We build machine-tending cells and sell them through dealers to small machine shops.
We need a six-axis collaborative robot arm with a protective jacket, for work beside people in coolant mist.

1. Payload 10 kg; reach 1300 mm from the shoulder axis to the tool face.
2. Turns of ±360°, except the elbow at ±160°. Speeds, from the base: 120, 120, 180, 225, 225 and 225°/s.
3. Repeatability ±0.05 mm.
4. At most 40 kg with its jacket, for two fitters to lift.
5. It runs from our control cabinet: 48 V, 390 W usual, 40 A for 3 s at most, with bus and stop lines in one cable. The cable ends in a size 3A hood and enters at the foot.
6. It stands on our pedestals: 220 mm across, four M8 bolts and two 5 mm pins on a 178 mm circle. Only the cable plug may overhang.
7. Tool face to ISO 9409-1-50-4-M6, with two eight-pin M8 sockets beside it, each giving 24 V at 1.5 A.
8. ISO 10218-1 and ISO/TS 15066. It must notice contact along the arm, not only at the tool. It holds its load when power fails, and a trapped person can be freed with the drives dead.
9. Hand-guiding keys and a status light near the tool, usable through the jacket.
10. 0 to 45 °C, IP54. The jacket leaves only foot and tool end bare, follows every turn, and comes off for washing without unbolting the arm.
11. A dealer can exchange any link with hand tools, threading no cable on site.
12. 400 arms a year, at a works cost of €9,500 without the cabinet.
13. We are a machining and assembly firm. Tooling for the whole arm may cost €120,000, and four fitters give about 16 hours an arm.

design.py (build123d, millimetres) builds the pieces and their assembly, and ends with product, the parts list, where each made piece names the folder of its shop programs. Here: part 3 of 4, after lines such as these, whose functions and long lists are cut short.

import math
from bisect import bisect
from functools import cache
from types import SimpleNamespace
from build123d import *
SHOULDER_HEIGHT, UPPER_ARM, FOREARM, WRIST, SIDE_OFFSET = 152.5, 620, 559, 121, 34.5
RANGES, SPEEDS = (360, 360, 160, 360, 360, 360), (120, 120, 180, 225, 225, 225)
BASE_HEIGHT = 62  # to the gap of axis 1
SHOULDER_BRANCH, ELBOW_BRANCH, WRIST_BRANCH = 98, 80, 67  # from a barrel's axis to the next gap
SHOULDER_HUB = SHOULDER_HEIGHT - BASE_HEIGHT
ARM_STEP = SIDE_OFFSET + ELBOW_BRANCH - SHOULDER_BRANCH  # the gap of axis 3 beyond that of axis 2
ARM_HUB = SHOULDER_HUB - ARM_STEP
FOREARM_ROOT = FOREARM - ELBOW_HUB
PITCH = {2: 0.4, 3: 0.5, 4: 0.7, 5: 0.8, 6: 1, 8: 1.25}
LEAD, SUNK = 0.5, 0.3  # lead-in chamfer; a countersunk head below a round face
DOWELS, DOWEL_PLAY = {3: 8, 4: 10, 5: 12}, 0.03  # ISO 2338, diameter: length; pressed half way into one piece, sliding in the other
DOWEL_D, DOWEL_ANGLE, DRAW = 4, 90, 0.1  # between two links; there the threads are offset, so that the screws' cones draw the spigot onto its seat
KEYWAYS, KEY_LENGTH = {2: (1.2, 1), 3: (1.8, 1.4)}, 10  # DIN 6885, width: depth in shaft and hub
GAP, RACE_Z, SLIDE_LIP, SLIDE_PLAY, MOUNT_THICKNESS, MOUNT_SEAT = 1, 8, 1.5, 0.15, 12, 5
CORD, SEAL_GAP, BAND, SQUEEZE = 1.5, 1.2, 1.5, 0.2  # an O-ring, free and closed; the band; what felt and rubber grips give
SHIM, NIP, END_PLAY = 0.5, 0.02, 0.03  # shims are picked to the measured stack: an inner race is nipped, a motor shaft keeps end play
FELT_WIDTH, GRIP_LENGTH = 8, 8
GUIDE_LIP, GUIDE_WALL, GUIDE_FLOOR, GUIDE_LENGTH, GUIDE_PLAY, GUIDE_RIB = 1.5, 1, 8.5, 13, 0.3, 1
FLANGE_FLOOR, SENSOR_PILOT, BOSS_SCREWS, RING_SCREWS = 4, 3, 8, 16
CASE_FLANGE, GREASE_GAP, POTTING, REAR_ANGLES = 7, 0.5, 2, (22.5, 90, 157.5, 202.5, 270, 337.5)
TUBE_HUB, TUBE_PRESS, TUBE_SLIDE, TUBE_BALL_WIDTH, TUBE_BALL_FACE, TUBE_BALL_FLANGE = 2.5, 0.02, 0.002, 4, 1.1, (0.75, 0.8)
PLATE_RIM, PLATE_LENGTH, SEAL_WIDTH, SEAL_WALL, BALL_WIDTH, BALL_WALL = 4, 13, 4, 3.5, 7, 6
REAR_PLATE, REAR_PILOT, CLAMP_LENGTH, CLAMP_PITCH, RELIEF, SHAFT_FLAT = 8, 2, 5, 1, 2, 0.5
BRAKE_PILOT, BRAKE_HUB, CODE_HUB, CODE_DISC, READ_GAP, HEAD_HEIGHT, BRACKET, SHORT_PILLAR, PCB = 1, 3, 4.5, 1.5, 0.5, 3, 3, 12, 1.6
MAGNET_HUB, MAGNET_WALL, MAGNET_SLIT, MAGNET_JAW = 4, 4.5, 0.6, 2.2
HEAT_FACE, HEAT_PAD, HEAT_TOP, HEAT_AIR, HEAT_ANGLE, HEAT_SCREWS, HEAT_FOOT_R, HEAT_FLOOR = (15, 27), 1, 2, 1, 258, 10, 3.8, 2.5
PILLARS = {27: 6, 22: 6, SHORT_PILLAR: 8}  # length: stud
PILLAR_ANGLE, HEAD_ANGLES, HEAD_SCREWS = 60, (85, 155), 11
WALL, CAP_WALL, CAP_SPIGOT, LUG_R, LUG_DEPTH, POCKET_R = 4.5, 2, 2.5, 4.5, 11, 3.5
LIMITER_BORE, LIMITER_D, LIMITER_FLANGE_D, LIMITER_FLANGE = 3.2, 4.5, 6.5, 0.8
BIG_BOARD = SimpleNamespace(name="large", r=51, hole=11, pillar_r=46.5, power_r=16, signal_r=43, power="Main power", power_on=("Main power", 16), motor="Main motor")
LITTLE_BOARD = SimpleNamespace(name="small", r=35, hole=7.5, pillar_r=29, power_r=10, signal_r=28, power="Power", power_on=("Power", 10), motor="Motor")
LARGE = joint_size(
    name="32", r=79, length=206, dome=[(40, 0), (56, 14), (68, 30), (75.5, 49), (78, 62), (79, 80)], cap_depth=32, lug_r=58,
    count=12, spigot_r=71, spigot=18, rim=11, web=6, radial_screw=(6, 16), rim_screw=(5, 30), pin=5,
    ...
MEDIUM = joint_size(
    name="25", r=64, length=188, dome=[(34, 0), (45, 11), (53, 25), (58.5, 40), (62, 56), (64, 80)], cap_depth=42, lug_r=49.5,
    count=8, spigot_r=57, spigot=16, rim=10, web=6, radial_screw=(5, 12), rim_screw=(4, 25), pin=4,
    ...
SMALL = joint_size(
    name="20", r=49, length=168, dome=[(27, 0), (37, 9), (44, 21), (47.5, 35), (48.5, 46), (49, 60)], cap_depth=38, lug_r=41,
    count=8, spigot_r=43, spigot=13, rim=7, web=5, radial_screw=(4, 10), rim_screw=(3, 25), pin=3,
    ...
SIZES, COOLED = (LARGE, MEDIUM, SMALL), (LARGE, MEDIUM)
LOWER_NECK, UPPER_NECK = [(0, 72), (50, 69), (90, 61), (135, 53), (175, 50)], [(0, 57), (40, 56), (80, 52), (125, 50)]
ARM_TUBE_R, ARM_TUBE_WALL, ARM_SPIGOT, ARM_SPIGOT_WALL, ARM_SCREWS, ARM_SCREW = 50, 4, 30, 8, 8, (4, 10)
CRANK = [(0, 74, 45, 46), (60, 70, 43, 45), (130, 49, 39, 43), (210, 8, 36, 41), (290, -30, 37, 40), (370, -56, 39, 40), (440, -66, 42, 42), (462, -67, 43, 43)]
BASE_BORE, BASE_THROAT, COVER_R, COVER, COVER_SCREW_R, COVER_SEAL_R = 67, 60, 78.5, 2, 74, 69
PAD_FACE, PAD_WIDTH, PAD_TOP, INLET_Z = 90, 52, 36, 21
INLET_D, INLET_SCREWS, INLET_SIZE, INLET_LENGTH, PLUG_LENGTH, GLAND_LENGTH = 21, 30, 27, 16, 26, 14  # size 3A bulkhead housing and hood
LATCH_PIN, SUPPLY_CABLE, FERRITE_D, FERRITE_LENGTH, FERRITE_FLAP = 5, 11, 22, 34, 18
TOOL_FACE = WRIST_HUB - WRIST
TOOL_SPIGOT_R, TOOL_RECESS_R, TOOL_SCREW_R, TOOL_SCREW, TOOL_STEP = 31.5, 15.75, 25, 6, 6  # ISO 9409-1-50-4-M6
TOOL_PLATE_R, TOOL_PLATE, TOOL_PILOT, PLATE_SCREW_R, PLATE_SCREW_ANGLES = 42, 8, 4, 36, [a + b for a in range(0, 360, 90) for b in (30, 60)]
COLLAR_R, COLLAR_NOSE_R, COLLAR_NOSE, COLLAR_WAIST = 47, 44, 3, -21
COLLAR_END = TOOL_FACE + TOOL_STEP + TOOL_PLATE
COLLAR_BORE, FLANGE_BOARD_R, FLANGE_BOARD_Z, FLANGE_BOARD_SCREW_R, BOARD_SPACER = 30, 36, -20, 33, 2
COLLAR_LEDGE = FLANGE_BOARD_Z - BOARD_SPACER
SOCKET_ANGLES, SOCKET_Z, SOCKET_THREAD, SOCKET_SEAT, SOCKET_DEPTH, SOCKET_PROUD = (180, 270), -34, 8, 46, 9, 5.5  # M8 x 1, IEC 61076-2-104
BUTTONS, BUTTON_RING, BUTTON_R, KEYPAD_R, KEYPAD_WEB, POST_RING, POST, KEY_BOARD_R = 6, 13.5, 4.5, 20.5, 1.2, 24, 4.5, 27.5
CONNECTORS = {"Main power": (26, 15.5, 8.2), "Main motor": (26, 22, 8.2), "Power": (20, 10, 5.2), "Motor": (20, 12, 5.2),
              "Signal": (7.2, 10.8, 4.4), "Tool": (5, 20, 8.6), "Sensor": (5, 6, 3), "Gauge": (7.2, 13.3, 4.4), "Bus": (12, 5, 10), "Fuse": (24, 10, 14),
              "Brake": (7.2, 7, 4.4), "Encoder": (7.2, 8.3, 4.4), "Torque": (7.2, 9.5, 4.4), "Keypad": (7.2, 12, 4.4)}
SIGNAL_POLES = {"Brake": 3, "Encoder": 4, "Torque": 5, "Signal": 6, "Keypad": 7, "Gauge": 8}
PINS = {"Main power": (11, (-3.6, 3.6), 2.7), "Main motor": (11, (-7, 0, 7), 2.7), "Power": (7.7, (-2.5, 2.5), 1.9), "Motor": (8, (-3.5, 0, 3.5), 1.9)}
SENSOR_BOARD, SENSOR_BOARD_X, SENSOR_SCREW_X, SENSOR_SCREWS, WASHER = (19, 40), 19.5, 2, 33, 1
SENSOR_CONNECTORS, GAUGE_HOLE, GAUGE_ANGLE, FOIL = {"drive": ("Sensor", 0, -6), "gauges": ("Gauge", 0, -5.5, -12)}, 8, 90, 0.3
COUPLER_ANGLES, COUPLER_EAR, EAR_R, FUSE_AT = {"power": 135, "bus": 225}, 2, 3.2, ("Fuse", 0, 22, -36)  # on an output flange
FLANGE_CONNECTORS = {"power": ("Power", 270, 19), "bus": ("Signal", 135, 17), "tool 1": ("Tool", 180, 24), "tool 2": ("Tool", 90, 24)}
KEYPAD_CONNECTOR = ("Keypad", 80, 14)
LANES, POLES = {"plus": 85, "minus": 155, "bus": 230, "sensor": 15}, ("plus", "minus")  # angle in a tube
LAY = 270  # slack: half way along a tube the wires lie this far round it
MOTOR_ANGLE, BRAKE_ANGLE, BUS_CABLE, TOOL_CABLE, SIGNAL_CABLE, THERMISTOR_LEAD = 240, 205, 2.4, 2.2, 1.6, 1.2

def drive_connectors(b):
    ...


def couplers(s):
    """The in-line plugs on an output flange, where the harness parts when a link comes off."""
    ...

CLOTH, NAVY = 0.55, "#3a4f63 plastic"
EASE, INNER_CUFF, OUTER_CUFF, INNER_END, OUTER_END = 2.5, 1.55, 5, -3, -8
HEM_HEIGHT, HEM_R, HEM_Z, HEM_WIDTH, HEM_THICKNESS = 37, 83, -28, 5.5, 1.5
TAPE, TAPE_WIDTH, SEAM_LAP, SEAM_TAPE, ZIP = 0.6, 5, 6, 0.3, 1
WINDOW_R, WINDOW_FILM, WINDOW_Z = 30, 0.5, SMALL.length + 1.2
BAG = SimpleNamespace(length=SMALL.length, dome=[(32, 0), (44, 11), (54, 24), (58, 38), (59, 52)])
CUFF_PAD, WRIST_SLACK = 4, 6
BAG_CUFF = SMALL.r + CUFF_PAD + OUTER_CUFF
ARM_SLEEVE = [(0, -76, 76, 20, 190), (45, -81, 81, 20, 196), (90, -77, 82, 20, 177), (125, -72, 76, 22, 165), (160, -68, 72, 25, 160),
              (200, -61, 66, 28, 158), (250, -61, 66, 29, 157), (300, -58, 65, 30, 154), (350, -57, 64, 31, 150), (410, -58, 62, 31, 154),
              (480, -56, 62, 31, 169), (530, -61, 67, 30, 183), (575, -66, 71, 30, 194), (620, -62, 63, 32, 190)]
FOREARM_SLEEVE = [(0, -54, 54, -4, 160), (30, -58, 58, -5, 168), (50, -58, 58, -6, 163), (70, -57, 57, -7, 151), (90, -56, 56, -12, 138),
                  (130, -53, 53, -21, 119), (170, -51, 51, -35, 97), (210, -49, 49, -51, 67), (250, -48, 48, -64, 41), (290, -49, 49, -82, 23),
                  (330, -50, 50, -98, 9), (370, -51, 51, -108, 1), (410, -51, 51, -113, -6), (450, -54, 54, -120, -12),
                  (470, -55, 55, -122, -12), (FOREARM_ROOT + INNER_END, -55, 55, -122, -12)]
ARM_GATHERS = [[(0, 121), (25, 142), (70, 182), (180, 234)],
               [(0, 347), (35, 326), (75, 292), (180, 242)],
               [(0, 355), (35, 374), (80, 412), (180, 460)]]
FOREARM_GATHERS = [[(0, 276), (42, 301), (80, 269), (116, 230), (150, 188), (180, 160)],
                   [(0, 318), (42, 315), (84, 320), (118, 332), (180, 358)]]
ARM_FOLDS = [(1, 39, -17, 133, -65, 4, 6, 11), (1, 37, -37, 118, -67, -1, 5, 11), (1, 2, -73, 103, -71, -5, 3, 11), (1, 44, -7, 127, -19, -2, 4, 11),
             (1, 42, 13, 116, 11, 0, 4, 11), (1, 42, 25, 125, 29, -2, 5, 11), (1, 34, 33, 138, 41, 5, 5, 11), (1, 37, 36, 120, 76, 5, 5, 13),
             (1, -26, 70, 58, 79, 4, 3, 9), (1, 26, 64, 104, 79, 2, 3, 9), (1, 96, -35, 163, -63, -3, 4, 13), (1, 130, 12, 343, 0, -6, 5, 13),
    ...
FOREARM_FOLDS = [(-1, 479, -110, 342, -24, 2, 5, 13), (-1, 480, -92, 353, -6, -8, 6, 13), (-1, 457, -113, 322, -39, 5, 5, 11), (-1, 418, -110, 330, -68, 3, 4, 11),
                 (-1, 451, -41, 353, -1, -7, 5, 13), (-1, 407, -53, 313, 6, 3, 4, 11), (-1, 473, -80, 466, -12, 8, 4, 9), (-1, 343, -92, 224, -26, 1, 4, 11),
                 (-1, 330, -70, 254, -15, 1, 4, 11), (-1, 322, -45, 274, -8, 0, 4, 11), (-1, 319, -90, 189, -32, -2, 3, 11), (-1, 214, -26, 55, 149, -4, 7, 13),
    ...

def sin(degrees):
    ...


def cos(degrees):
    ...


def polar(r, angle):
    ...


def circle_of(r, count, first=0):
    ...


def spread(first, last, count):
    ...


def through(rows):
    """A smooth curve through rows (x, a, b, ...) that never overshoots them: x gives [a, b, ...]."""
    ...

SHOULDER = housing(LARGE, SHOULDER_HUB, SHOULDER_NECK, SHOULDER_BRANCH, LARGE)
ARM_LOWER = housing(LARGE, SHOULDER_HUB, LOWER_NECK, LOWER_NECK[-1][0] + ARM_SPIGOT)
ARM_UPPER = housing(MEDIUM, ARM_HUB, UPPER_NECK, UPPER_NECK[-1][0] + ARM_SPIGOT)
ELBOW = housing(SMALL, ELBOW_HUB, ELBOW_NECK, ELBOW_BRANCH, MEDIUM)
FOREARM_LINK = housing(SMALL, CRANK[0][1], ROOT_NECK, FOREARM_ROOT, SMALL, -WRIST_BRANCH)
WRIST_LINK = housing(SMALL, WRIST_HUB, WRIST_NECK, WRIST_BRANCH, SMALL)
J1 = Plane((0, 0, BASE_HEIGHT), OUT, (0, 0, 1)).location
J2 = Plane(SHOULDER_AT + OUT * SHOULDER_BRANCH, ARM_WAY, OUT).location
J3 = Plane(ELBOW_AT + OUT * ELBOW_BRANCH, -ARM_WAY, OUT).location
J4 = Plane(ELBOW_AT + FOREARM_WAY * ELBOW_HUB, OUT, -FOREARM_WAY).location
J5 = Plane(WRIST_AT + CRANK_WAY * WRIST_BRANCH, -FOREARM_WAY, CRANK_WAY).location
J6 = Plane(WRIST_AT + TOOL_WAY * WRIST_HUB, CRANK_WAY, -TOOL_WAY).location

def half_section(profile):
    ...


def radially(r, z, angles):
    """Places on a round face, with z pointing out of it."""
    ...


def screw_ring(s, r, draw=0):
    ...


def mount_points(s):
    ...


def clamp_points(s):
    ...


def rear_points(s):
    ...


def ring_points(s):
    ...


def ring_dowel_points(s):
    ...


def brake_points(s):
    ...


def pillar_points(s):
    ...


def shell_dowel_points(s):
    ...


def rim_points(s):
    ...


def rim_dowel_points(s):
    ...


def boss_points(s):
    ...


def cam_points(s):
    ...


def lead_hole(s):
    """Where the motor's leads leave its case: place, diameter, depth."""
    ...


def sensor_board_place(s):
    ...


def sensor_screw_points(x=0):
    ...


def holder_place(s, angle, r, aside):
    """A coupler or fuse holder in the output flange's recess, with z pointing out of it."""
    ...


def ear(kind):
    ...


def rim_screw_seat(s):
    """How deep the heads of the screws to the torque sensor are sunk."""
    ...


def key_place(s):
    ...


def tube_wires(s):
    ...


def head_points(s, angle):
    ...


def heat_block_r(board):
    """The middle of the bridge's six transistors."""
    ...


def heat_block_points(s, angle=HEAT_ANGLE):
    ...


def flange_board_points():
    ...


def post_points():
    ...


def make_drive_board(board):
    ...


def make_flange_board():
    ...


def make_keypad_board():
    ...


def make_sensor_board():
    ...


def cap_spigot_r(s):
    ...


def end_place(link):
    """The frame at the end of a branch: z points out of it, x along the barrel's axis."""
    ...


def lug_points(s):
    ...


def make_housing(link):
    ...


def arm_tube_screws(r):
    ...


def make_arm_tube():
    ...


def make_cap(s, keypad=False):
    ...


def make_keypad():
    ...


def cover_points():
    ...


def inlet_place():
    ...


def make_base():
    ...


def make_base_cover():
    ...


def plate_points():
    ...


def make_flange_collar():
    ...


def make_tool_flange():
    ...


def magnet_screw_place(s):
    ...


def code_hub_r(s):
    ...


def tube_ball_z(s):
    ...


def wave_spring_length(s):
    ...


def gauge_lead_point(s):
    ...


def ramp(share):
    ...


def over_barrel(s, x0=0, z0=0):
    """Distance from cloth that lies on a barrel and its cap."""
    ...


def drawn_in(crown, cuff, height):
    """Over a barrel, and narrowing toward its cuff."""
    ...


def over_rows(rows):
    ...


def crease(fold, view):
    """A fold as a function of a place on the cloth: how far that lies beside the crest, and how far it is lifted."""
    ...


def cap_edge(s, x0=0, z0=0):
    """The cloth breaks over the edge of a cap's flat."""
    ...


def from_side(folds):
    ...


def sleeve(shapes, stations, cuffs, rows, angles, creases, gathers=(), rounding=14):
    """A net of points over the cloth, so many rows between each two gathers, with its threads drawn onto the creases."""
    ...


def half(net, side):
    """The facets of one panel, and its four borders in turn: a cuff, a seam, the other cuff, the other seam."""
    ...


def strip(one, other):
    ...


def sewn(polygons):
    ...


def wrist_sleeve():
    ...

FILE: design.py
@cache
def arm_sleeve():
    near, far, low = LARGE.r + 13, UPPER_ARM - MEDIUM.r - 12, 5
    high = ARM_STEP + low
    stations = [(-284, near, OUTER_END, 180, near), (-271, near, low, 180, near), (-130, near, low, 135, 125), (near, near, low, 90, 90),
                (far, far, high, 90, 80), (730, far, high, 45, 105), (841, far, high, 0, UPPER_ARM - far), (854, far, ARM_STEP + OUTER_END, 0, UPPER_ARM - far)]
    shapes = [over_rows(ARM_SLEEVE), over_barrel(LARGE), over_barrel(MEDIUM, UPPER_ARM, ARM_STEP)]
    creases = [cap_edge(LARGE), cap_edge(MEDIUM, UPPER_ARM, ARM_STEP), *(crease(fold, lambda x, y, z: (x, y, z - SHOULDER_HUB)) for fold in ARM_FOLDS)]
    angles = spread(-180, -90, 13)[:-1] + spread(-90, 90, 48) + spread(90, 180, 13)[1:]
    return sleeve(shapes, stations, [(LARGE.r + OUTER_CUFF, 19, 25), (MEDIUM.r + OUTER_CUFF, 19, 25)], [46, 16, 10, 54], angles, creases, ARM_GATHERS)


@cache
def forearm_sleeve():
    near, low, root = BAG_CUFF + 3, INNER_END, FOREARM_ROOT + INNER_END
    stations = [(-230, near, OUTER_END, 180, near), (-220, near, low, 180, near), (-100, near, low, 135, 86), (near, near, low, 90, 78),
                *((x, x, z0 - 6, 90, (z1 - z0) / 2 + 6) for x, _, _, z0, z1 in FOREARM_SLEEVE if near + 12 < x <= root)]
    return sleeve([over_rows(FOREARM_SLEEVE), drawn_in(BAG, BAG_CUFF, 14)], stations, [(BAG_CUFF, 10, 4), (SMALL.r + CUFF_PAD + INNER_CUFF, 8, 16)], [56, 14, 22],
                  spread(-180, 0, 42) + spread(0, 180, 28)[1:], [cap_edge(BAG), *from_side(FOREARM_FOLDS)], FOREARM_GATHERS)


def make_panel(net, side):
    facets, borders = half(net, side)
    faces = [[points[key] for key in facet] for points in (net.outside, net.inside) for facet in facets]
    edges = [facet for keys in borders for facet in strip([net.outside[key] for key in keys], [net.inside[key] for key in keys])]
    return sewn(faces + edges)


def make_wrist_panel(side):
    with BuildPart() as part:
        add(make_panel(wrist_sleeve(), side), clean=False)
        split(bisect_by=Plane.XY.offset(WINDOW_Z), keep=Keep.BOTTOM)  # opening for the keypad's window
    return part.part


def make_gather(net, number):
    """The elastic tape that is stitched in under a gather."""
    row = sum(net.rows[:number])
    line = [(net.inside[row, j], Vector(0, sin(a), cos(a))) for j, a in enumerate(net.angles) if abs(a) < 90 or abs(net.inside[row, j].Y) > SEAM_LAP + 0.5]
    rails = [[point + Vector(along * TAPE_WIDTH / 2, 0, 0) - out * depth for point, out in line] for along, depth in ((-1, 0), (1, 0), (1, TAPE), (-1, TAPE))]
    with BuildPart() as part:
        add(sewn([facet for k in range(4) for facet in strip(rails[k - 1], rails[k])] + [[rail[end] for rail in rails] for end in (0, -1)]), clean=False)
    return part.part


def under_seam(net, rows, inner, thickness):
    """A strip that lies under a lengthwise seam, along those rows, and laps both panels."""
    seam = [(i, net.angles.index(180 * inner)) for i in rows]

    @cache
    def corner(key, beyond=None):
        top = net.inside[key]
        if beyond:
            top += (net.inside[beyond] - top) * min(max((SEAM_LAP - abs(top.Y)) / (abs(net.inside[beyond].Y) - abs(top.Y)), 0.05), 0.95)
        inward = sum(((net.inside[near] - net.outside[near]) / (math.hypot(top.X - net.inside[near].X, top.Z - net.inside[near].Z, 4)) ** 4 for near in seam), Vector())
        return top, top + inward * (thickness / inward.length)
    under = {(i, j) for (i, j), point in net.inside.items() if abs(point.Y) < SEAM_LAP and (abs(net.angles[j]) > 90) == inner}
    facets = []
    for facet in ([(i, j % (len(net.angles) - 1)) for i, j in facet] for facet in net.facets if all(i in rows for i, _ in facet)):
        ring = []
        for a, b in zip(facet, facet[1:] + facet[:1]):
            ring += [(a,)] * (a in under) + [(a, b) if a in under else (b, a)] * ((a in under) != (b in under))
        facets += [(ring[0], b, c) for b, c in zip(ring[1:], ring[2:])]
    edges = {edge for facet in facets for edge in zip(facet, facet[1:] + facet[:1])}
    return sewn([[corner(*key)[side] for key in facet] for facet in facets for side in (0, 1)]
                + [facet for a, b in sorted(edges) if (b, a) not in edges for facet in strip(corner(*a), corner(*b))])


def make_zip(net):
    """The concealed, separating zip of the inner seam, from cuff to cuff; teeth and slider are left out"""
    return under_seam(net, range(sum(net.rows) + 1), True, ZIP)


def make_seam_tape(net, first=1, last=2):
    """Both panels are stitched and welded to it along the outer seam; it ends so many rows before the cuffs' edges"""
    return under_seam(net, range(first, sum(net.rows) + 1 - last), False, SEAM_TAPE)


def make_wrist_tape(end):
    """The window parts the wrist's seam tape in two"""
    with BuildPart() as part:
        add(make_seam_tape(wrist_sleeve()), clean=False)
        split(bisect_by=Plane.XY.offset(WINDOW_Z), keep=Keep.BOTTOM)
        add(part.solids().sort_by(Axis.X)[end], mode=Mode.REPLACE, clean=False)
    return part.part


def flange_cuff_profile():
    """The inside of the cuff on the flange collar."""
    r = SMALL.r + INNER_CUFF - CLOTH
    return [(COLLAR_R, HEM_Z), (COLLAR_R, COLLAR_WAIST - 1), (r, -SMALL.spigot - 2), (r, INNER_END)]


def make_flange_cuff():
    inside = flange_cuff_profile()
    outside = [(r + CLOTH, z - drop) for (r, z), drop in zip(inside, (0, 0.1, 0.1, 0))]
    with BuildPart() as part:
        revolve(half_section(inside + outside[::-1]), Axis.Z)
    return part.part


def make_window():
    with BuildPart() as part:
        with BuildSketch():
            Circle(WINDOW_R)
        extrude(amount=WINDOW_FILM)
    return part.part


# ---- Where each copy goes, what holds it, and the order of assembly

LINKS = ["base", "shoulder", "upper arm", "elbow", "forearm", "wrist", "flange"]
PLACES, BODIES, JOINS, ORDER = {}, {link: [] for link in LINKS}, [], []
BASE_PLACE = J1 * Pos(0, 0, -BASE_HEIGHT)
SOCKETS = (J1, J1 * end_place(SHOULDER), J4 * end_place(ELBOW), J5 * end_place(FOREARM_LINK), J6 * end_place(WRIST_LINK), J6)
FLANGE_BOARD_PLACE = J6 * Pos(0, 0, FLANGE_BOARD_Z + PCB) * Rot(180, 0, 0)
KEYPAD_Z = SMALL.length - CAP_WALL - POST
KEYPAD_PLACE = J6 * Pos(0, 0, KEYPAD_Z) * Rot(180, 0, 0)
CABLE_BEND, CABLE_WAY = Vector(0, -173, FERRITE_D / 2 + 4), Vector(*polar(1, -20))
FERRITE_AT = CABLE_BEND + CABLE_WAY * 28


def put(name, body, place):
    PLACES.setdefault(name, []).append(place)
    BODIES.setdefault(body, []).append(f"{name}-{len(PLACES[name])}")
    return BODIES[body][-1]


def copies(name, piece):
    return [place * piece for place in PLACES[name]]


def join(one, other, how):
    JOINS.append([one, other, how])
    return one


def step(what, place=None, way=1, travel=260):
    """A step of the order: it comes along the z axis of place."""
    what = {"put": what if isinstance(what, list) else [what]}
    return what | {"from": tuple(Plane(place).z_dir * way), "travel": travel} if place else what


def group(name, *steps):
    ORDER.append({"group": name, "steps": list(steps)})
    return "@" + name


def screws(size, body, frame, points, z, way, kind="Screw"):
    """Cap screws whose heads bear at z and face that way. All go in with thread locker, but for those that touch a plastic."""
    return step([put(kind + " M%dx%d" % size, body, frame * Pos(x, y, z) * Rot(90 - 90 * way, 0, 0)) for x, y in points], frame, way)


def radial_screws(size, body, places):
    return [step(put("Sunk screw M%dx%d" % size, body, place), place, travel=25) for place in places]


def o_ring(r, body, frame, z, way):
    """An O-ring in the gap that begins at z."""
    return step(put(f"O-ring {2 * r:g}", body, frame * Pos(0, 0, z + SEAL_GAP / 2)), frame, way)


def bearing(name, inner_body, outer_body, place):
    return [put(f"{name} inner ring", inner_body, place), put(f"{name} outer ring", outer_body, place)]


def dowels(d, body, frame, points, z, way, holder):
    """Pins that are pressed half way into the face at z, which looks that way."""
    name = "Dowel" if d == DOWEL_D else f"Dowel {d}"
    return step([join(put(name, body, frame * Pos(x, y, z - DOWELS[d] / 2)), holder, "press") for x, y in points], frame, way)


def connector_place(board_place, angle, r, aside=0):
    return board_place * Rot(0, 0, angle) * Pos(r, aside, PCB)


def populated(name, body, place, connectors):
    board = put(name, body, place)
    # Only the header is soldered; the plug that is drawn in one piece with it pulls out
    plugs = [join(put(f"{kind} connector", body, connector_place(place, *where)), board, "solder") for kind, *where in connectors]
    return group(board.lower().replace("-", " "), step(board), step(plugs, place, travel=30))


def motor_group(j):
    """The shaft with rotor, bearings, front plate and cam, whose screws are driven in the open."""
    s, f = j.size, j.frame
    j.shaft = put(f"Motor shaft {s.name}", j.rotor, f)
    j.magnets = join(put(f"Rotor {s.name}", j.rotor, f), j.shaft, "glue")
    front = bearing(f"Bearing {6800 + round(s.front_r / 2.5)}", j.rotor, j.housing, f * Pos(0, 0, s.plate_z + PLATE_LENGTH - BALL_WIDTH))
    rear = bearing(f"Bearing {6800 + round(s.rear_r / 2.5)}", j.rotor, j.housing, f * Pos(0, 0, s.case_end - REAR_PILOT))
    for inner, _ in (front, rear):
        join(inner, j.shaft, "press")
    key, plate, j.cam = f * key_place(s), put(f"Front plate {s.name}", j.housing, f), put(f"Wave generator {s.name}", j.rotor, f)
    seal = join(put(f"Shaft seal {s.name}", j.housing, f * Pos(0, 0, s.plate_z + 0.5)), plate, "press")
    return group(f"{j.name} shaft", step(j.shaft), step(join(put(f"Felt ring {s.name}", j.rotor, f), j.shaft, "glue"), f, -1),
                 step(j.magnets, f), step(put(f"Rotor clamp {s.name}", j.rotor, f), f), step(front, f, -1), step(rear, f),
                 step(put(f"Key {s.key}", j.rotor, key), key, travel=30), step(group(f"{j.name} front plate", step(plate), step(seal, f, -1)), f, -1),
                 step(j.cam, f, -1), screws(s.cam_screw, j.rotor, f, cam_points(s), s.ring_z, -1))

def cartridge(j):
    """Gear, torque sensor and output bearing in their shell, then motor, brake and code disc. The rigid ring goes over the cup while that is round;
    the cam comes last, turned slowly as it enters, and the mesh is tried by hand before the motor case, led by a fixture, closes over the rotor."""
    s, f, out, n = j.size, j.frame, j.socket, j.size.name
    fixed, turning = lambda name, place=f: put(name, j.housing, place), lambda name, place=f: put(name, j.rotor, place)
    shell, case, sensor = fixed(f"Shell {n}"), fixed(f"Motor case {n}"), put(f"Torque sensor {n}", j.output, out)
    j.stator, j.cup = join(fixed(f"Stator {n}"), case, "glue"), put(f"Flexspline {n}", j.output, out)
    gauges, potting = (join(put(f"Gauge {what} {n}", j.output, out), sensor, "glue") for what in ("foil", "potting"))
    grub, outlet = f * radially(code_hub_r(s), s.flat_z, [0])[0], f * lead_hole(s)[0]
    # The shell's bore alone centres the rigid ring; one dowel lines up its holes, and the grip of its 16 screws carries 2.5 times the peak torque or more
    return group(
        f"{j.name} cartridge", step(shell), dowels(s.pin, j.housing, f, ring_dowel_points(s), s.ring_z, 1, shell),
        step(group(f"{j.name} sensor", step(sensor), dowels(s.pin, j.output, out, rim_dowel_points(s), s.sensor_z, -1, sensor), step(gauges, f, -1), step(j.cup, f),
                   step(put(f"Cup clamp {n}", j.output, out * Pos(0, 0, s.cup_z + s.boss)), f),
                   screws(s.boss_screw, j.output, out, boss_points(s), s.cup_z + s.boss + s.cup_clamp, 1), step(potting) | {"in_place": "poured"}), f, -1),
        step(bearing(f"Output bearing {n}", j.output, j.housing, f * Pos(0, 0, RACE_Z)), f, -1),
        step(fixed(f"Clamp ring {n}"), f, -1), screws((s.mount_screw[0], 10), j.housing, f, clamp_points(s), MOUNT_SEAT, -1),
        step(fixed(f"Slide ring {n}"), f), o_ring(s.shell_r, j.housing, f, RACE_Z + SLIDE_LIP, 1),
        step(fixed(f"Rigid ring {n}"), f), step(motor_group(j), f), step(group(f"{j.name} stator", step(case), step(j.stator, f)), f),
        screws(s.ring_screw, j.housing, f, ring_points(s), s.case_z + CASE_FLANGE, 1), step(join(fixed(f"Motor grommet {n}", outlet), case, "press"), outlet, travel=30),
        step(fixed(f"Shaft shim {n}"), f), step(fixed(f"Rear plate {n}"), f), screws((3, 14), j.housing, f, rear_points(s), s.brake_z, 1),
        step([fixed(f"Brake {n}"), turning(f"Brake disc {n}")], f), screws((3, s.brake_length + 7), j.housing, f, brake_points(s), s.brake_end, 1),
        step(turning(f"Code disc {n}"), f), step(turning("Set screw M3x4", grub), grub, travel=70),
        step([fixed(f"Pillar {s.pillar}", f * Pos(x, y, s.brake_z)) for x, y in pillar_points(s)], f))


def bracket_group(j):
    """The bracket with the cable tube's bearing and both read heads."""
    s, f = j.size, j.frame
    bracket = put(f"Encoder bracket {s.name}", j.housing, f * Pos(0, 0, s.bracket_z))
    inner, outer = bearing(f"Tube bearing {s.name}", j.output, j.housing, f * Pos(0, 0, tube_ball_z(s)))
    steps = [step(bracket), step([inner, join(outer, bracket, "press")], f)]
    for name, angle, z, way in zip(("Read head", "Output read head"), HEAD_ANGLES, (s.bracket_z, s.bracket_z + BRACKET), (-1, 1)):
        steps += [step(put(name, j.housing, f * Rot(0, 0, angle) * Pos(s.code_r + 3, 0, z) * Rot(90 - 90 * way, 0, 0)), f, way),
                  screws((2, 6), j.housing, f, head_points(s, angle), z + way * HEAD_HEIGHT, way)]
    return group(f"{j.name} bracket", *steps)


def cooled(j):
    """Under the stronger bridges, a block is screwed to the casting's ledge on heat paste."""
    s, f = j.size, j.frame
    block = put("Heat block" if s is LARGE else f"Heat block {s.name}", j.housing, f * Rot(0, 0, HEAT_ANGLE))
    pad = put("Thermal pad", j.housing, f * Rot(0, 0, MOTOR_ANGLE) * Pos(heat_block_r(s.board), 0, s.heat_z))
    return [step(block, f), screws((3, 8), j.housing, f, heat_block_points(s), s.lug_z + HEAT_FLOOR, 1), step(join(pad, block, "glue"), f)]


def holder(j, name, kind, *where):
    place = j.socket * holder_place(j.size, *where)
    return [step(put(name, j.output, place), place), screws((3, 6), j.output, place, [ear(kind)], COUPLER_EAR, 1)]


def wired(j, tube, board):
    """On the bench, each wire goes down the open tube with its far end bare. Then guide and grip are closed round the wires and pushed home,
    and the far ends get their couplers. On axis 6 they are plugged into the flange board instead."""
    s, f = j.size, j.frame
    guide = put(f"Cable guide {s.name}", j.housing, f * Pos(0, 0, s.board_z + PCB + GUIDE_WALL) * Rot(180, 0, 0))
    steps = [step(join(guide, board, "press"), f), step(join(put(f"Cable grip {s.name}", j.output, j.socket), tube, "press"), f, -1)]
    if j.output != "flange":
        steps += [each for coupler in couplers(s).values() for each in holder(j, f"{coupler[0]} coupler", *coupler)]
    return steps + (holder(j, "Main fuse", *FUSE_AT) if j.output == "base" else [])


def fitted(j, name):
    """A casting with its cartridge, output flange, encoders and boards. The tube centres the bracket before the short pillars clamp it;
    the magnet ring is pressed down onto a gauge strip over its read head, against the wave spring, and clamped there."""
    s, f, out, n = j.size, j.frame, j.socket, j.size.name
    j.casting, flange, board = put(name, j.housing, f), put(f"Output flange {n}", j.output, out), out * sensor_board_place(s)
    tube, pinch, drive = join(put(f"Cable tube {n}", j.output, f), flange, "press"), f * magnet_screw_place(s), f"Drive board {s.board.name}"
    guard = put("Lead guard", j.output, out * Pos(*polar(s.gauge_r, GAUGE_ANGLE), FLANGE_FLOOR - GRIP_LENGTH))
    output = group(f"{j.name} output", step(flange), step(tube, f), dowels(DOWEL_D, j.output, out, [polar(s.dowel_r, DOWEL_ANGLE)], -s.spigot, -1, flange),
                   step(put(f"Race shim {n}", j.output, f * Pos(0, 0, RACE_Z - SHIM)), f))
    return group(j.name, step(j.casting), dowels(s.pin, j.housing, f, shell_dowel_points(s), s.shell_step, -1, j.casting),
                 step(cartridge(j), f, -1), screws(s.mount_screw, j.housing, f, mount_points(s), MOUNT_SEAT, -1),
                 step(output, f, -1), screws(s.rim_screw, j.output, out, rim_points(s), rim_screw_seat(s) - s.web, -1), step(join(guard, flange, "press"), f, -1),
                 step([put("Spacer", j.output, board * Pos(x, y, -WASHER)) for x, y in sensor_screw_points()], board),
                 step(populated("Sensor board", j.output, board, SENSOR_CONNECTORS.values()), board), screws((2, 6), j.output, board, sensor_screw_points(), PCB, 1),
                 step(bracket_group(j), f), step([put(f"Pillar {SHORT_PILLAR}", j.housing, f * Pos(x, y, s.bracket_z + BRACKET)) for x, y in pillar_points(s)], f),
                 *(cooled(j) if s in COOLED else []), step(put(f"Wave spring {n}", j.output, f * Pos(0, 0, tube_ball_z(s) + TUBE_BALL_WIDTH)), f),
                 step(join(put(f"Magnet ring {n}", j.output, f), tube, "clamp"), f), step(put("Screw M2x6", j.output, pinch), pinch, travel=20),
                 step(populated(drive, j.housing, f * Pos(0, 0, s.board_z), drive_connectors(s.board).values()), f),
                 screws((3, 6), j.housing, f, pillar_points(s), s.board_z + PCB, 1), *wired(j, tube, f"{drive}-{len(PLACES[drive])}"))


def coupled(j):
    """The ring of screws through the socket into the output flange, and the band over them."""
    s = j.size
    j.band = put(f"Band {s.name}", j.output, j.frame)
    return radial_screws(s.radial_screw, j.output, [j.socket * place for place in screw_ring(s, s.r - BAND - SUNK, DRAW / 2)]) + [step(j.band) | {"in_place": "opened"}]


def capped(j):
    """A cap with a limiter pressed into each floor. Its screws go in dry, at 0.6 N m."""
    s, f, seat = j.size, j.frame, j.size.lug_z + CAP_WALL
    cap = put("Cockpit cap" if j.housing == "wrist" else f"Cap {s.name}", j.housing, f)
    limiters = [join(put("Limiter", j.housing, f * Pos(x, y, seat)), cap, "press") for x, y in lug_points(s)]
    whole = group(f"{j.name} cap", step(cap), step(limiters, f), *(cockpit() if j.housing == "wrist" else []))
    return [o_ring(cap_spigot_r(s), j.housing, f, s.seam_z, 1), step(whole, f), screws((3, 8), j.housing, f, lug_points(s), seat + LIMITER_FLANGE, 1, "Sealing screw")]


def cockpit():
    below, board = KEYPAD_PLACE, put("Keypad board", "wrist", J6 * Pos(0, 0, KEYPAD_Z - PCB))
    return [step(put("Keypad", "wrist", J6 * Pos(0, 0, KEYPAD_Z)), below),
            step(group("keypad board", step(board), step(join(put("Keypad connector", "wrist", connector_place(below, *KEYPAD_CONNECTOR[1:])), board, "solder"), below)), below),
            step([put("Tapping screw", "wrist", below * Pos(x, y, PCB)) for x, y in post_points()], below)]


def inner_cuff(j, padded=False):
    """Elastic and track, with their openings at the zip."""
    place = j.socket * Rot(0, 0, 0 if j.output == "base" else 180)
    elastic, track = (put(f"Padded cuff {what}" if padded else f"Cuff {what} {j.size.name}", j.output, place) for what in ("elastic", "track"))
    return [join(elastic, j.band, "tie"), track]  # grips by its own stretch


def outer_cuff(j, padded=False):
    return [put("Padded cuff hoop" if padded else f"Cuff hoop {j.size.name}", j.housing, j.frame)]


def dressed(name, body, frame, cuffs, gathers=0, tapes=("tape",), more=()):
    """A sleeve is sewn on the bench, lying open. Then it is wrapped round its link and zipped shut, and it comes off the same way."""
    left, right, zipper = (put(f"{name} {part}", body, frame) for part in ("left", "right", "zip"))
    lining = [put(f"{name} {part}", body, frame) for part in (*tapes, *(f"elastic {k + 1}" for k in range(gathers)))] + [zipper, *cuffs]
    JOINS.extend([panel, other, "sew"] for panel in (left, right) for other in lining)
    whole = group(name.lower(), step(left), step(right, frame * Rot(-90, 0, 0), -1, 110), *(step(part) | {"in_place": "threaded"} for part in lining), *more)
    return step(whole) | {"in_place": "opened"}


def plan():
    """Builds the arm from the base outward, and gives its six joints."""
    joints = [SimpleNamespace(name=f"axis {k + 1}", rotor=f"rotor {k + 1}", size=size, frame=frame, socket=socket, on=LINKS[k], moves=LINKS[k + 1], speed=speed,
                              housing=LINKS[k + (k < 2)], output=LINKS[k + (k >= 2)])
              for k, (size, frame, socket, speed) in enumerate(zip((LARGE, LARGE, MEDIUM, SMALL, SMALL, SMALL), (J1, J2, J3, J4, J5, J6), SOCKETS, SPEEDS))]
    a1, a2, a3, a4, a5, a6 = joints
    base, inlet, under = put("Base", "base", BASE_PLACE), BASE_PLACE * inlet_place(), BASE_PLACE * Pos(0, 0, COVER + 0.5) * Rot(180, 0, 45)
    foot = group("foot", step(base), step(socket := put("Inlet", "base", inlet), inlet), screws((3, 10), "base", inlet, circle_of(INLET_SCREWS / 2, 2), 3, 1))
    cover = [o_ring(COVER_SEAL_R, "base", BASE_PLACE, COVER + 0.5, -1), step(put("Base cover", "base", under), under),
             step([put("Sunk screw M3x8", "base", under * Pos(x, y, COVER)) for x, y in cover_points()], under)]
    along = J2 * Plane((LOWER_NECK[-1][0], 0, SHOULDER_HUB), (0, 0, 1), (1, 0, 0)).location
    tube = put("Arm tube", "upper arm", along)
    arm = group("upper arm", step(fitted(a2, "Arm lower housing")), step(tube, along), step(fitted(a3, "Arm upper housing"), along),
                *radial_screws(ARM_SCREW, "upper arm", [along * place for place in arm_tube_screws(ARM_TUBE_R - SUNK)]))
    collar, sockets = put("Flange collar", "flange", J6), [J6 * place for place in radially(SOCKET_SEAT, SOCKET_Z, SOCKET_ANGLES)]
    flange = group("flange unit", step(collar), *(step(put("Tool socket", "flange", place), place) for place in sockets),
                   *(step(put("Socket cap", "flange", place * Pos(0, 0, SOCKET_PROUD)), place) for place in sockets),
                   step([put("Board spacer", "flange", J6 * Pos(x, y, COLLAR_LEDGE)) for x, y in flange_board_points()], J6),
                   step(populated("Flange board", "flange", FLANGE_BOARD_PLACE, FLANGE_CONNECTORS.values()), J6),
                   screws((3, 8), "flange", J6, flange_board_points(), FLANGE_BOARD_Z + PCB, 1), dowels(DOWEL_D, "flange", J6, [(PLATE_SCREW_R, 0)], COLLAR_END, -1, collar))
    links = [fitted(a1, "Shoulder housing"), arm, fitted(a4, "Elbow housing"), fitted(a5, "Forearm"), fitted(a6, "Wrist housing"), flange]
    ORDER.append(step(foot))
    # A link's leads are plugged into the next joint's couplers as the two meet; the inlet's from below, before the cover closes the base
    for j, link, socket_of in zip(joints, links, (base, a1.casting, a4.casting, a5.casting, a6.casting, collar)):
        ORDER.extend([step(link, j.frame, 1 if j.moves == j.housing else -1, 60), *coupled(j), *cover * (j is a1)])
        join(j.band, socket_of, "press")  # stretched on, and rolled back by hand to reach the screws
    # The leads from axis 6 are plugged into the flange board through the open collar; then the tool flange closes it
    ORDER.extend([o_ring(COLLAR_BORE, "flange", J6, COLLAR_END, -1), step(put("Tool flange", "flange", J6), J6, -1, 60),
                  screws((4, 12), "flange", J6, plate_points(), TOOL_FACE + TOOL_STEP + 4, -1)])
    for j in joints:
        ORDER.extend(capped(j))
    JOINS.extend([tube, j.casting, "glue"] for j in (a2, a3))
    cuff, hem, window = put("Flange cuff", "flange", J6), put("Flange hem", "flange", J6), put("Window", "wrist", J6 * Pos(0, 0, WINDOW_Z))
    JOINS.extend([window, f"Wrist sleeve {side}-1", "sew"] for side in ("left", "right"))
    # Each link has its own section of the jacket, and a track goes on before the hoop that runs in it
    ORDER.extend([dressed("Base sleeve", "base", J1, inner_cuff(a1)), dressed("Shoulder sleeve", "shoulder", J1, inner_cuff(a2) + outer_cuff(a1)),
                  step(cuff, J6, -1, 70), *(step(join(part, cuff, "sew")) | {"in_place": "opened"} for part in (*inner_cuff(a6), hem)),
                  dressed("Wrist sleeve", "wrist", J6, inner_cuff(a5, True) + outer_cuff(a6), tapes=("tape", "short tape"), more=[step(window, J6, 1, 30)]),
                  dressed("Forearm sleeve", "forearm", J5, inner_cuff(a4, True) + outer_cuff(a5, True), 2),
                  dressed("Elbow sleeve", "elbow", J4, inner_cuff(a3) + outer_cuff(a4, True)),
                  dressed("Arm sleeve", "upper arm", J2, outer_cuff(a2) + outer_cuff(a3), 3),
                  step(join(put("Supply plug", "base", inlet * Pos(0, 0, INLET_LENGTH)), socket, "snap"), inlet, 1, 40),  # a lever latches over the two pins
                  step(put("Ferrite", "base", Plane(FERRITE_AT, (0, 0, -1), CABLE_WAY).location), inlet, 1, 40)])
    return joints


# ---- Wiring

def on(body, place, *point):
    return body, (place * Pos(*point)).position


def cable(d, colour, corners):
    """A cable through corners (body, point), which are rounded to a little over three diameters."""
    ways = [(b - a).normalized() for (_, a), (_, b) in zip(corners, corners[1:])]
    points = [(*corners[0], ways[0])]
    for (body, corner), before, after in zip(corners[1:], ways, ways[1:]):
        turn = before.get_angle(after)
        if turn < 8:
            points.append((body, corner, (before + after).normalized()))
        else:
            leg = 3.2 * d * math.tan(math.radians(turn / 2))
            middle = corner + (after - before).normalized() * 3.2 * d * (1 / cos(turn / 2) - 1)
            points += [(body, corner - before * leg, before), (body, middle, (before + after).normalized()), (body, corner + after * leg, after)]
    points.append((*corners[-1], ways[-1]))
    return {"d": d, "finish": f"{colour} rubber", "through": [[body, tuple(point), tuple(way)] for body, point, way in points]}


def lead(body, board, connector, to, aside=0):
    """From a plug to a point above the board from which the cable drops along the axis; to is (x, y), or a radius in line with the plug."""
    kind, angle, r, *offset = connector
    length, _, height = CONNECTORS[kind]
    place, inward, z = connector_place(board, angle, r, *offset), isinstance(to, tuple), height / 2
    return [on(body, place, -length / 2 if inward else length / 2, aside, z), on(body, board, *to, PCB + z) if inward else on(body, place, to - r, aside, z)]


def pole(connector, wire):
    """Where a wire leaves its plug."""
    return PINS[connector[0]][1][POLES.index(wire)] if wire in POLES else 0


def lane(s, wire):
    """Where a wire lies in a joint's cable tube."""
    return polar(s.lane_r, LANES[wire])


def down_tube(j, wire):
    """From the drive board through the hollow joint; between guide and grip the wire lies slack, in a loose lay that winds and unwinds."""
    s, plug, count = j.size, drive_connectors(j.size.board)["power" if wire in POLES else wire], 12
    guide, across = s.board_z + PCB + GUIDE_WALL - GUIDE_LENGTH, Plane(j.frame.inverse() * j.socket).x_dir
    twist = math.degrees(math.atan2(across.Y, across.X))
    return lead(j.housing, j.frame * Pos(0, 0, s.board_z), plug, lane(s, wire), pole(plug, wire)) + [
        on(j.housing if share < 0.5 else j.output, j.frame, *polar(s.lane_r, LANES[wire] + twist * ramp(share) + LAY * sin(180 * share) ** 2), z)
        for share, z in zip(spread(0, 1, count), spread(guide - 2, GRIP_LENGTH + 2, count))]


def down_branch(j, wire, y, z):
    """From the drive board past the motor to the branch, where the bus passes behind the supply pair."""
    s, plug = j.size, drive_connectors(j.size.board)["power on" if wire in POLES else "bus on"]
    drop_r, behind = (s.drop_r - 1, 0) if wire in POLES else (s.drop_r, 3 * s.wire)
    corners = lead(j.housing, j.frame * Pos(0, 0, s.board_z), plug, drop_r, pole(plug, wire))
    below = corners[-1][1] - Plane(j.frame).z_dir * 45
    return corners + [(j.housing, below), on(j.housing, j.frame, s.gear_case_r + 5 + behind, y, z)]


def at_coupler(j, wire):
    """Two ends: from the tube to the coupler, and from the coupler's far side down into the link."""
    s, d = j.size, tube_wires(j.size)[wire]
    kind, *where = plug = couplers(s)["power" if wire in POLES else wire]
    (length, _, height), place, y = CONNECTORS[kind], j.socket * holder_place(s, *where), -pole(plug, wire)
    end, bend = length / 2, 3.25 * d
    return ([on(j.output, j.socket, *lane(s, wire), -s.web - height / 2), on(j.output, place, d / 2 - end, y, height / 2)],
            [on(j.output, place, x, y, height / 2 + z) for x, z in ((end, 0), (end + bend, 0), (end + bend, 2 * bend))])


def from_inlet(j, wire):
    """The leads in the base; the plus goes by way of the main fuse."""
    (x, y), coupler = lane(LARGE, wire), at_coupler(j, wire)[1][::-1]
    inlet = [on("base", BASE_PLACE, at, y, INLET_Z + x) for at in (PAD_FACE - 12, BASE_THROAT - 7)]
    if wire != "plus":
        return [inlet + coupler]
    (length, _, height), fuse = CONNECTORS["Fuse"], j.socket * holder_place(LARGE, *FUSE_AT[1:])
    before, first, last, after = (on("base", fuse, way * (length / 2 + run), 0, height / 2) for way, run in ((1, 12), (1, 0), (-1, 0), (-1, 12)))
    return [inlet + [before, first], [last, after, on("base", BASE_PLACE, -10, 0, INLET_Z + 8)] + coupler]


def harness(joints, wire, colour):
    """One wire from the inlet to the flange board: a section through each joint, and one through each link."""
    a1, a2, a3, a4, a5, a6 = joints
    (x, y), (x4, y4), middle = lane(LARGE, wire), lane(SMALL, wire), through(CRANK)
    _, side, height = (end_place(FOREARM_LINK) * Pos(x4, y4)).position
    cranked = [on("forearm", J5, at, side, middle(at)[0] + height + WRIST_BRANCH) for at in spread(100, FOREARM_ROOT - 80, 8)]
    plug = FLANGE_CONNECTORS["power" if wire in POLES else wire]
    sections = [*((LARGE.wire, corners) for corners in from_inlet(a1, wire)),
                *((j.size.wire, down_tube(j, wire) + at_coupler(j, wire)[0]) for j in joints[:-1]),
                *((to.size.wire, down_branch(j, wire, 0, 0)[:-1] + at_coupler(to, wire)[1][::-1]) for j, to in ((a1, a2), (a4, a3), (a6, a5))),
                (LARGE.wire, down_branch(a2, wire, -abs(y), SHOULDER_HUB + 3 * x) + down_branch(a3, wire, -abs(y), ARM_HUB + 3 * x)[::-1]),
                (SMALL.wire, down_branch(a5, wire, side, FOREARM_LINK.hub + height + WRIST_BRANCH) + cranked + at_coupler(a4, wire)[1][::-1]),
                (SMALL.wire, down_tube(a6, wire) + lead("flange", FLANGE_BOARD_PLACE, plug, (x4, -y4), -pole(plug, wire))[::-1])]
    return [cable(d if wire in POLES else BUS_CABLE, colour, corners) for d, corners in sections]


def joint_leads(j):
    """Motor and its thermistor, brake and both encoders, each to its plug on the drive board."""
    s, f, plugs, board, d = j.size, j.frame, drive_connectors(j.size.board), j.frame * Pos(0, 0, j.size.board_z), SIGNAL_CABLE
    ends = {"motor": (s.motor_lead, "orange", s.stator_r - 2, s.lead_z), "brake": (d, "white", s.brake_r, s.brake_z + 5),
            "motor encoder": (d, "grey", s.code_r + 6, s.bracket_z - HEAD_HEIGHT / 2), "output encoder": (d, "grey", s.code_r + 6, s.bracket_z + BRACKET + HEAD_HEIGHT / 2)}
    leads = [cable(size, colour, lead(j.housing, board, plugs[name], s.drop_r) + [on(j.housing, f, *polar(at, plugs[name][1]), z) for at in (s.drop_r, r)])
             for name, (size, colour, r, z) in ends.items()]
    beside = [on(j.housing, f * Rot(0, 0, MOTOR_ANGLE), r, (s.motor_lead + THERMISTOR_LEAD) / 2 + 0.1, s.lead_z) for r in (s.drop_r, s.stator_r - 2)]
    below = on(j.housing, f, *polar(s.drop_r, plugs["winding"][1]), s.lug_z - LUG_DEPTH - 3)
    return leads + [cable(THERMISTOR_LEAD, "brown", lead(j.housing, board, plugs["winding"], s.drop_r) + [below, *beside])]


def sensor_leads(j):
    """From the gauges to the sensor board, with half a turn to spare for drawing the flange off; and from there to the drive board."""
    s, board = j.size, j.socket * sensor_board_place(j.size)

    def to_plug(name, x, y):
        return lead(j.output, board, SENSOR_CONNECTORS[name], (x - SENSOR_BOARD_X, -y))[::-1]
    foil, z = gauge_lead_point(s), (FLANGE_FLOOR + s.sensor_z - POTTING) / 2
    spare = [on(j.output, j.socket, *polar(s.gauge_r, GAUGE_ANGLE + turn), z) for turn in (135, 90, 45, 0)]
    gauges = [on(j.output, j.socket, *foil, s.sensor_z - FOIL), on(j.output, j.socket, *foil, z), *spare, *to_plug("gauges", *polar(s.gauge_r, GAUGE_ANGLE))]
    return [cable(SIGNAL_CABLE, "yellow", gauges), cable(SIGNAL_CABLE, "blue", down_tube(j, "sensor") + to_plug("drive", *lane(s, "sensor")))]


def keypad_lead():
    """To the drive board of axis 6, in a loop that lets the cap be lifted to unplug it."""
    plug = drive_connectors(LITTLE_BOARD)["keypad"]
    loop = [on("wrist", J6, *polar(r, angle), KEYPAD_Z - drop) for r, angle, drop in ((0, 0, 4.5), (22, 100, 5), (24, 170, 6), (20, 235, 7), (4, plug[1], 9))]
    return cable(SIGNAL_CABLE, "grey", lead("wrist", KEYPAD_PLACE, KEYPAD_CONNECTOR, (0, 0))[:1] + loop
                 + lead("wrist", J6 * Pos(0, 0, SMALL.board_z), plug, polar(21, plug[1]))[::-1])


def tool_leads():
    """From the flange board to both tool sockets."""
    leads = []
    for angle, (kind, _, r) in zip(SOCKET_ANGLES, (FLANGE_CONNECTORS["tool 1"], FLANGE_CONNECTORS["tool 2"])):
        corners = (r, FLANGE_BOARD_Z - CONNECTORS[kind][2]), (r, SOCKET_Z - 4.5), (SOCKET_SEAT - SOCKET_DEPTH, SOCKET_Z)
        leads.append(cable(TOOL_CABLE, "grey", [on("flange", J6, *polar(at, angle), z) for at, z in corners]))
    return leads


def supply_cable():
    gland = -(PAD_FACE + INLET_LENGTH + PLUG_LENGTH + GLAND_LENGTH)
    beyond = FERRITE_AT + CABLE_WAY * (FERRITE_LENGTH + 14)
    corners = [Vector(0, gland, INLET_Z), CABLE_BEND, beyond, beyond + Vector(72, 14, 0), beyond + Vector(88, 74, -9)]
    return cable(SUPPLY_CABLE, "black", [("base", corner) for corner in corners])


# ---- What each piece is

def made(name, material, finish):
    return {name: {"folder": name.lower().replace(" ", "_"), "material": material, "finish": finish}}


def bought(name, what, finish, material, grams, **more):
    return {name: {"bought": what, "finish": finish, "material": material, "grams": round(grams, 1)} | more}


def thread(male, d, pitch, start, end):
    return {"male": male, "d": d, "pitch": pitch, "from": start, "to": end}


def joint_pieces(s):
    n, g, pinch = s.name, s.grams, [tuple((magnet_screw_place(s) * Pos(0, 0, -z)).position) for z in (MAGNET_JAW + MAGNET_SLIT / 2, 7)]
    gear = f"strain wave reducer set, cup type, high torque, size {n}, {s.ratio}:1"
    motor = f"frameless servo motor {2 * s.stator_r:g} x {s.stack}, 48 V, {s.rpm} rpm, {s.motor[0]} N m rated, {s.motor[1]} N m peak, {s.per_amp} N m/A rms, with winding thermistor"
    race = f"crossed roller bearing {2 * s.race_in} x {2 * s.race_out} x {s.race_width}, sealed"
    ball = f"flanged ball bearing {s.tube_ball[0]}-2Z P5, {2 * s.journal_r:g} x {s.tube_ball[1]} x {TUBE_BALL_WIDTH}"
    brake = f"spring-applied brake {2 * s.brake_r} x {s.brake_length}, 48 V 7 W, {s.holds} N m, with splined hub and keyway"
    pieces = (made(f"Shell {n}", "aluminium 6061-T6", "aluminium") | made(f"Clamp ring {n}", "aluminium 6061-T6", "aluminium")
              | made(f"Motor case {n}", "aluminium 6061-T6", "aluminium")
              | made(f"Front plate {n}", "aluminium 6061-T6", "aluminium") | made(f"Rear plate {n}", "aluminium 6061-T6", "aluminium")
              | made(f"Output flange {n}", "aluminium 7075-T6", "aluminium") | made(f"Encoder bracket {n}", "aluminium 5052-H32", "aluminium")
              | made(f"Torque sensor {n}", "alloy steel 42CrMo4", "steel")  # bar as sold, quenched and tempered to 30 HRC
              | made(f"Cup clamp {n}", "alloy steel 42CrMo4", "steel") | made(f"Race shim {n}", "stainless steel 304", "stainless steel")
              | made(f"Motor shaft {n}", "alloy steel 42CrMo4", "steel") | made(f"Rotor clamp {n}", "stainless steel 303", "stainless steel")
              | made(f"Cable tube {n}", "stainless steel 304", "stainless steel") | made(f"Slide ring {n}", "acetal (POM)", "white plastic")
              | made(f"Cap {n}", "PC-ABS", "dark grey plastic") | made(f"Cable guide {n}", "rubber NBR", "black rubber")
              | bought(f"Flexspline {n}", gear, "steel", "steel", 0.17 * g["gear"]) | bought(f"Rigid ring {n}", gear, "steel", "steel", 0.46 * g["gear"])
              | bought(f"Wave generator {n}", gear, "steel", "steel", 0.37 * g["gear"])
              | bought(f"Stator {n}", motor, "copper", "steel", 0.75 * g["motor"]) | bought(f"Rotor {n}", motor, "blackened steel", "steel", 0.25 * g["motor"])
              | bought(f"Output bearing {n} inner ring", race, "steel", "steel", 0.43 * g["race"])
              | bought(f"Output bearing {n} outer ring", race, "steel", "steel", 0.57 * g["race"])
              | bought(f"Brake {n}", brake, "blackened steel", "steel", 0.88 * g["brake"])
              | bought(f"Brake disc {n}", brake, "steel", "steel", 0.12 * g["brake"])
              | bought(f"Code disc {n}", f"absolute encoder magnet disc {2 * s.code_r:g} on a set-screw hub, bore {2 * s.rear_r:g}, 17 bit", "blackened steel", "steel", 1.2 * s.rear_r,
                       threads=[thread(False, 3, PITCH[3], (code_hub_r(s), 0, s.flat_z), (s.rear_r, 0, s.flat_z))])
              | bought(f"Magnet ring {n}", f"absolute encoder magnet ring {2 * s.journal_r:g} x {2 * s.code_r:g} on a clamp hub, 20 bit", "blackened steel", "steel", 2.2 * s.journal_r,
                       threads=[thread(False, 2, PITCH[2], *pinch)])
              | bought(f"Shaft seal {n}", f"rotary shaft seal {2 * s.front_r:g} x {2 * (s.front_r + SEAL_WALL):g} x {SEAL_WIDTH}", "black rubber", "rubber NBR", 3)
              | bought(f"Tube bearing {n} inner ring", ball, "steel", "steel", 0.25 * s.journal_r) | bought(f"Tube bearing {n} outer ring", ball, "steel", "steel", 0.35 * s.journal_r)
              | bought(f"Wave spring {n}", f"crest-to-crest wave spring for a shaft of {2 * s.journal_r:g}, free length 5, 20 N at {wave_spring_length(s):.1f}", "steel", "spring steel", 0.5)
              | bought(f"Gauge potting {n}", "self-bonding fluorosilicone potting compound, 25 Shore A, oil-proof", "light grey plastic", "silicone", g["potting"])
              | bought(f"Shaft shim {n}", f"bearing shim ring for a bore of {2 * (s.rear_r + BALL_WALL):g}, {SHIM} nominal, picked from a set", "steel", "spring steel", 1)
              | bought(f"Felt ring {n}", f"self-adhesive felt strip {FELT_WIDTH} x {s.shaft_bore - s.tube_r + SQUEEZE:g}", "white plastic", "felt", 0.2)
              | bought(f"Cable grip {n}", f"slit multi-hole gland insert {2 * s.tube_bore:g} x {GRIP_LENGTH}", "black rubber", "rubber NBR", 0.025 * s.tube_bore ** 2)
              | bought(f"Motor grommet {n}", f"slit sleeve grommet for a hole of {lead_hole(s)[1]}, {GRIP_LENGTH} long", "black rubber", "silicone", 0.2)
              | bought(f"Gauge foil {n}", "strain gauge foil, two 1 kohm full bridges, with lead and plug", "#c8862a plastic", "polyimide", 0.3)
              | bought(f"Band {n}", f"EPDM sealing strip {s.spigot + RACE_Z} x {BAND}, cut 3 % short and joined to a ring", "black rubber", "rubber EPDM", 0.25 * s.r)
              | bought(f"Cuff elastic {n}", f"elastic tape {TAPE_WIDTH} wide", "white plastic", "fabric", 2))
    for name, male in ((f"Motor shaft {n}", True), (f"Rotor clamp {n}", False)):
        pieces[name]["threads"] = [thread(male, 2 * s.thread_r, CLAMP_PITCH, (0, 0, s.stack_end + male), (0, 0, s.stack_end + CLAMP_LENGTH + male))]
    return pieces

def all_pieces():
    pieces = (made("Base", "aluminium A356", "#aaa6a2 paint") | made("Base cover", "aluminium 5052-H32", "aluminium") | made("Arm tube", "aluminium 6061-T6", "white paint")
              | made("Flange collar", "aluminium 6061-T6", "aluminium") | made("Tool flange", "aluminium 6061-T6", "aluminium")
              | made("Cockpit cap", "PC-ABS", "dark grey plastic") | made("Keypad", "silicone", "white plastic")
              | made("Flange cuff", "fabric", NAVY) | made("Window", "PET", "clear")
              | bought("Flange hem", "elastic cuff tape with hook-and-loop closure", "white plastic", "fabric", 3)
              | bought("Padded cuff elastic", f"padded elastic tape {TAPE_WIDTH} wide", "white plastic", "fabric", 3)
              | bought("Lead guard", f"slit gland insert {GAUGE_HOLE} x {GRIP_LENGTH}, one hole of {SIGNAL_CABLE}", "black rubber", "rubber NBR", 0.5)
              | bought("Read head", "absolute magnetic read head, single-turn, 17 bit, SSI, 5 V", "black plastic", "FR4", 2)
              | bought("Output read head", "absolute magnetic read head, 20 bit, with battery-free Wiegand turn counter, SSI, 5 V", "black plastic", "FR4", 3)
              | made("Heat block", "aluminium 6061-T6", "aluminium") | made("Heat block 25", "aluminium 6061-T6", "aluminium")
              | bought("Limiter", f"flanged compression limiter for M3, {LIMITER_D} x {CAP_WALL}", "brass", "brass", 0.3)
              | bought("Board spacer", f"nylon spacer 3.2 x 6 x {BOARD_SPACER}", "white plastic", "PA6", 0.1)
              | bought("Main power coupler", "XT60 in-line connector pair in a screw-down clip, 2-pole, 30 A, 60 A peak", "yellow plastic", "PA6", 8)
              | bought("Power coupler", "XT30 in-line connector pair in a screw-down clip, 2-pole, 15 A, 30 A peak", "yellow plastic", "PA6", 3)
              | bought("Bus coupler", "latching wire-to-wire connector pair, 1.25 pitch, 6-pole, in a screw-down clip", "white plastic", "PA6", 1)
              | bought("Main fuse", "in-line holder with blade fuse 30 A 58 V", "black plastic", "PA6", 8)
              | bought("Thermal pad", f"self-adhesive soft gap pad, 3 W/m K, 1.25 thick, pressed to {HEAT_PAD}", "light grey plastic", "silicone", 1.2)
              | bought("Main power connector", "XT60PW connector with plug, 2-pole, 30 A, 60 A peak", "yellow plastic", "PA6", 7)
              | bought("Main motor connector", "MR60PW connector with plug, 3-pole, 30 A, 60 A peak", "yellow plastic", "PA6", 9)
              | bought("Spacer", "nylon spacer 2.2 x 4 x 1", "white plastic", "PA6", 0.1)
              | bought("Power connector", "XT30PW connector with plug, 2-pole, 15 A, 30 A peak", "yellow plastic", "PA6", 2.5)
              | bought("Motor connector", "MR30PW connector with plug, 3-pole, 15 A, 30 A peak", "yellow plastic", "PA6", 3)
              | bought("Tool connector", "JST PH connector with plug, 8-pole, 2 A", "white plastic", "PA6", 1.2)
              | bought("Sensor connector", "JST SH connector with plug, 4-pole", "white plastic", "PA6", 0.2)
              | bought("Inlet", "bulkhead connector size 3A with latch and gasket, 48 V 40 A, earth and 6 signal contacts", "zinc steel", "zinc", 45)
              | bought("Supply plug", "connector hood size 3A with M20 gland", "chrome", "zinc", 70)
              | bought("Ferrite", "clip-on ferrite for cable of 11", "light grey plastic", "ferrite", 35)
              | bought("Tool socket", "M8 panel socket with its O-ring, 8-pin, 30 V 1.5 A", "chrome", "brass", 5,
                       threads=[thread(True, SOCKET_THREAD, 1, (0, 0, 0), (0, 0, -SOCKET_DEPTH)), thread(False, SOCKET_THREAD, 1, (0, 0, SOCKET_PROUD), (0, 0, 1))])
              | bought("Socket cap", "M8 protective screw cap", "black plastic", "PA6", 0.6, threads=[thread(True, SOCKET_THREAD, 1, (0, 0, 0), (0, 0, -3.5))])
              | bought("Sealing screw M3x8", "socket cap screw M3 x 8 with a captive O-ring under its head", "stainless steel", "stainless steel", 0.9,
                       threads=[thread(True, 3, PITCH[3], (0, 0, 0), (0, 0, -8))])
              | {"Set screw M3x4": {"bought": "ISO4026 M3x4"}, "Tapping screw": {"bought": "TAPPING 2.2x6.5"}})
    for s in SIZES:
        pieces |= joint_pieces(s)
    for kind, poles in SIGNAL_POLES.items():
        pieces |= bought(f"{kind} connector", f"JST GH connector with plug, {poles}-pole", "white plastic", "PA6", 0.065 * poles)
    for length, stud in PILLARS.items():
        pieces |= bought(f"Pillar {length}", f"hexagon spacer M3 x {length}, male-female", "brass", "brass", 0.2 * length,
                         threads=[thread(True, 3, 0.5, (0, 0, 0), (0, 0, -stud)), thread(False, 3, 0.5, (0, 0, length), (0, 0, length - 7))])
    for name in PLACES:
        words = name.split()
        if words[0] in ("Screw", "Sunk"):
            pieces[name] = {"bought": f"{'ISO4762' if words[0] == 'Screw' else 'ISO10642'} {words[-1]}"}
        elif words[0] == "Dowel":
            d = int(words[1]) if words[1:] else DOWEL_D
            pieces[name] = {"bought": f"ISO2338 {d}x{DOWELS[d]}"}
        elif words[0] == "Key":
            pieces |= bought(name, f"parallel key DIN 6885 A {words[1]} x {words[1]} x {KEY_LENGTH}", "steel", "steel", 0.075 * int(words[1]) ** 2)
        elif "hoop" in words or "track" in words:
            pieces[name] = made(name, "PA12", NAVY)[name] | {"flexible": True}
        elif words[0] == "O-ring":
            pieces[name] = {"bought": f"ORING {words[1]}x{CORD}"}
        elif words[0] == "Bearing":
            bore = 5 * (int(words[1]) - 6800)
            pieces |= bought(name, f"ball bearing {words[1]}-2Z, {bore} x {bore + 2 * BALL_WALL} x {BALL_WIDTH}", "steel", "steel", 0.43 * bore)
        elif words[-1] == "zip":
            pieces |= bought(name, f"concealed separating coil zip, coated against water, {2 * SEAM_LAP} wide, made up to length", NAVY, "fabric", 7 if words[0] in ("Arm", "Forearm") else 0.6)
        elif words[-1] == "tape":
            pieces |= bought(name, f"polyurethane-coated seam tape {2 * SEAM_LAP} wide", NAVY, "fabric", {"Base": 0.1, "Wrist": 0.4, "Arm": 4, "Forearm": 3}.get(words[0], 1))
        elif name == "Forearm" or words[-1] == "housing":
            pieces |= made(name, "aluminium A356", "white paint")
        elif "board" in words:
            pieces |= made(name, "FR4", "green plastic")
        elif "sleeve" in words:
            pieces |= bought(name, f"elastic tape {TAPE_WIDTH} wide", NAVY, "fabric", 1) if "elastic" in words else made(name, "fabric", NAVY)
    pieces["Window"]["flexible"] = True  # a film that bends with the cloth
    pieces["Screw M4x12"]["finish"] = "stainless steel"
    return pieces


if __name__ == "__main__":
    joints = plan()
    assembly = Compound(children=[
        *copies("Base", make_base()),  # Base
        *copies("Base cover", make_base_cover()),  # Base cover
        *copies("Shoulder housing", make_housing(SHOULDER)),  # Shoulder housing
        *copies("Arm lower housing", make_housing(ARM_LOWER)),  # Arm lower housing
        *copies("Arm upper housing", make_housing(ARM_UPPER)),  # Arm upper housing
        *copies("Elbow housing", make_housing(ELBOW)),  # Elbow housing
        *copies("Forearm", make_housing(FOREARM_LINK)),  # Forearm
        *copies("Wrist housing", make_housing(WRIST_LINK)),  # Wrist housing
        *copies("Arm tube", make_arm_tube()),  # Arm tube
        *copies("Flange collar", make_flange_collar()),  # Flange collar
        *copies("Tool flange", make_tool_flange()),  # Tool flange
        *copies("Keypad", make_keypad()),  # Keypad
        *copies("Keypad board", make_keypad_board()),  # Keypad board
        *copies("Flange board", make_flange_board()),  # Flange board
        *copies("Sensor board", make_sensor_board()),  # Sensor board
        *copies("Cockpit cap", make_cap(SMALL, keypad=True)),  # Cockpit cap
        *copies("Drive board large", make_drive_board(BIG_BOARD)),  # Drive board large
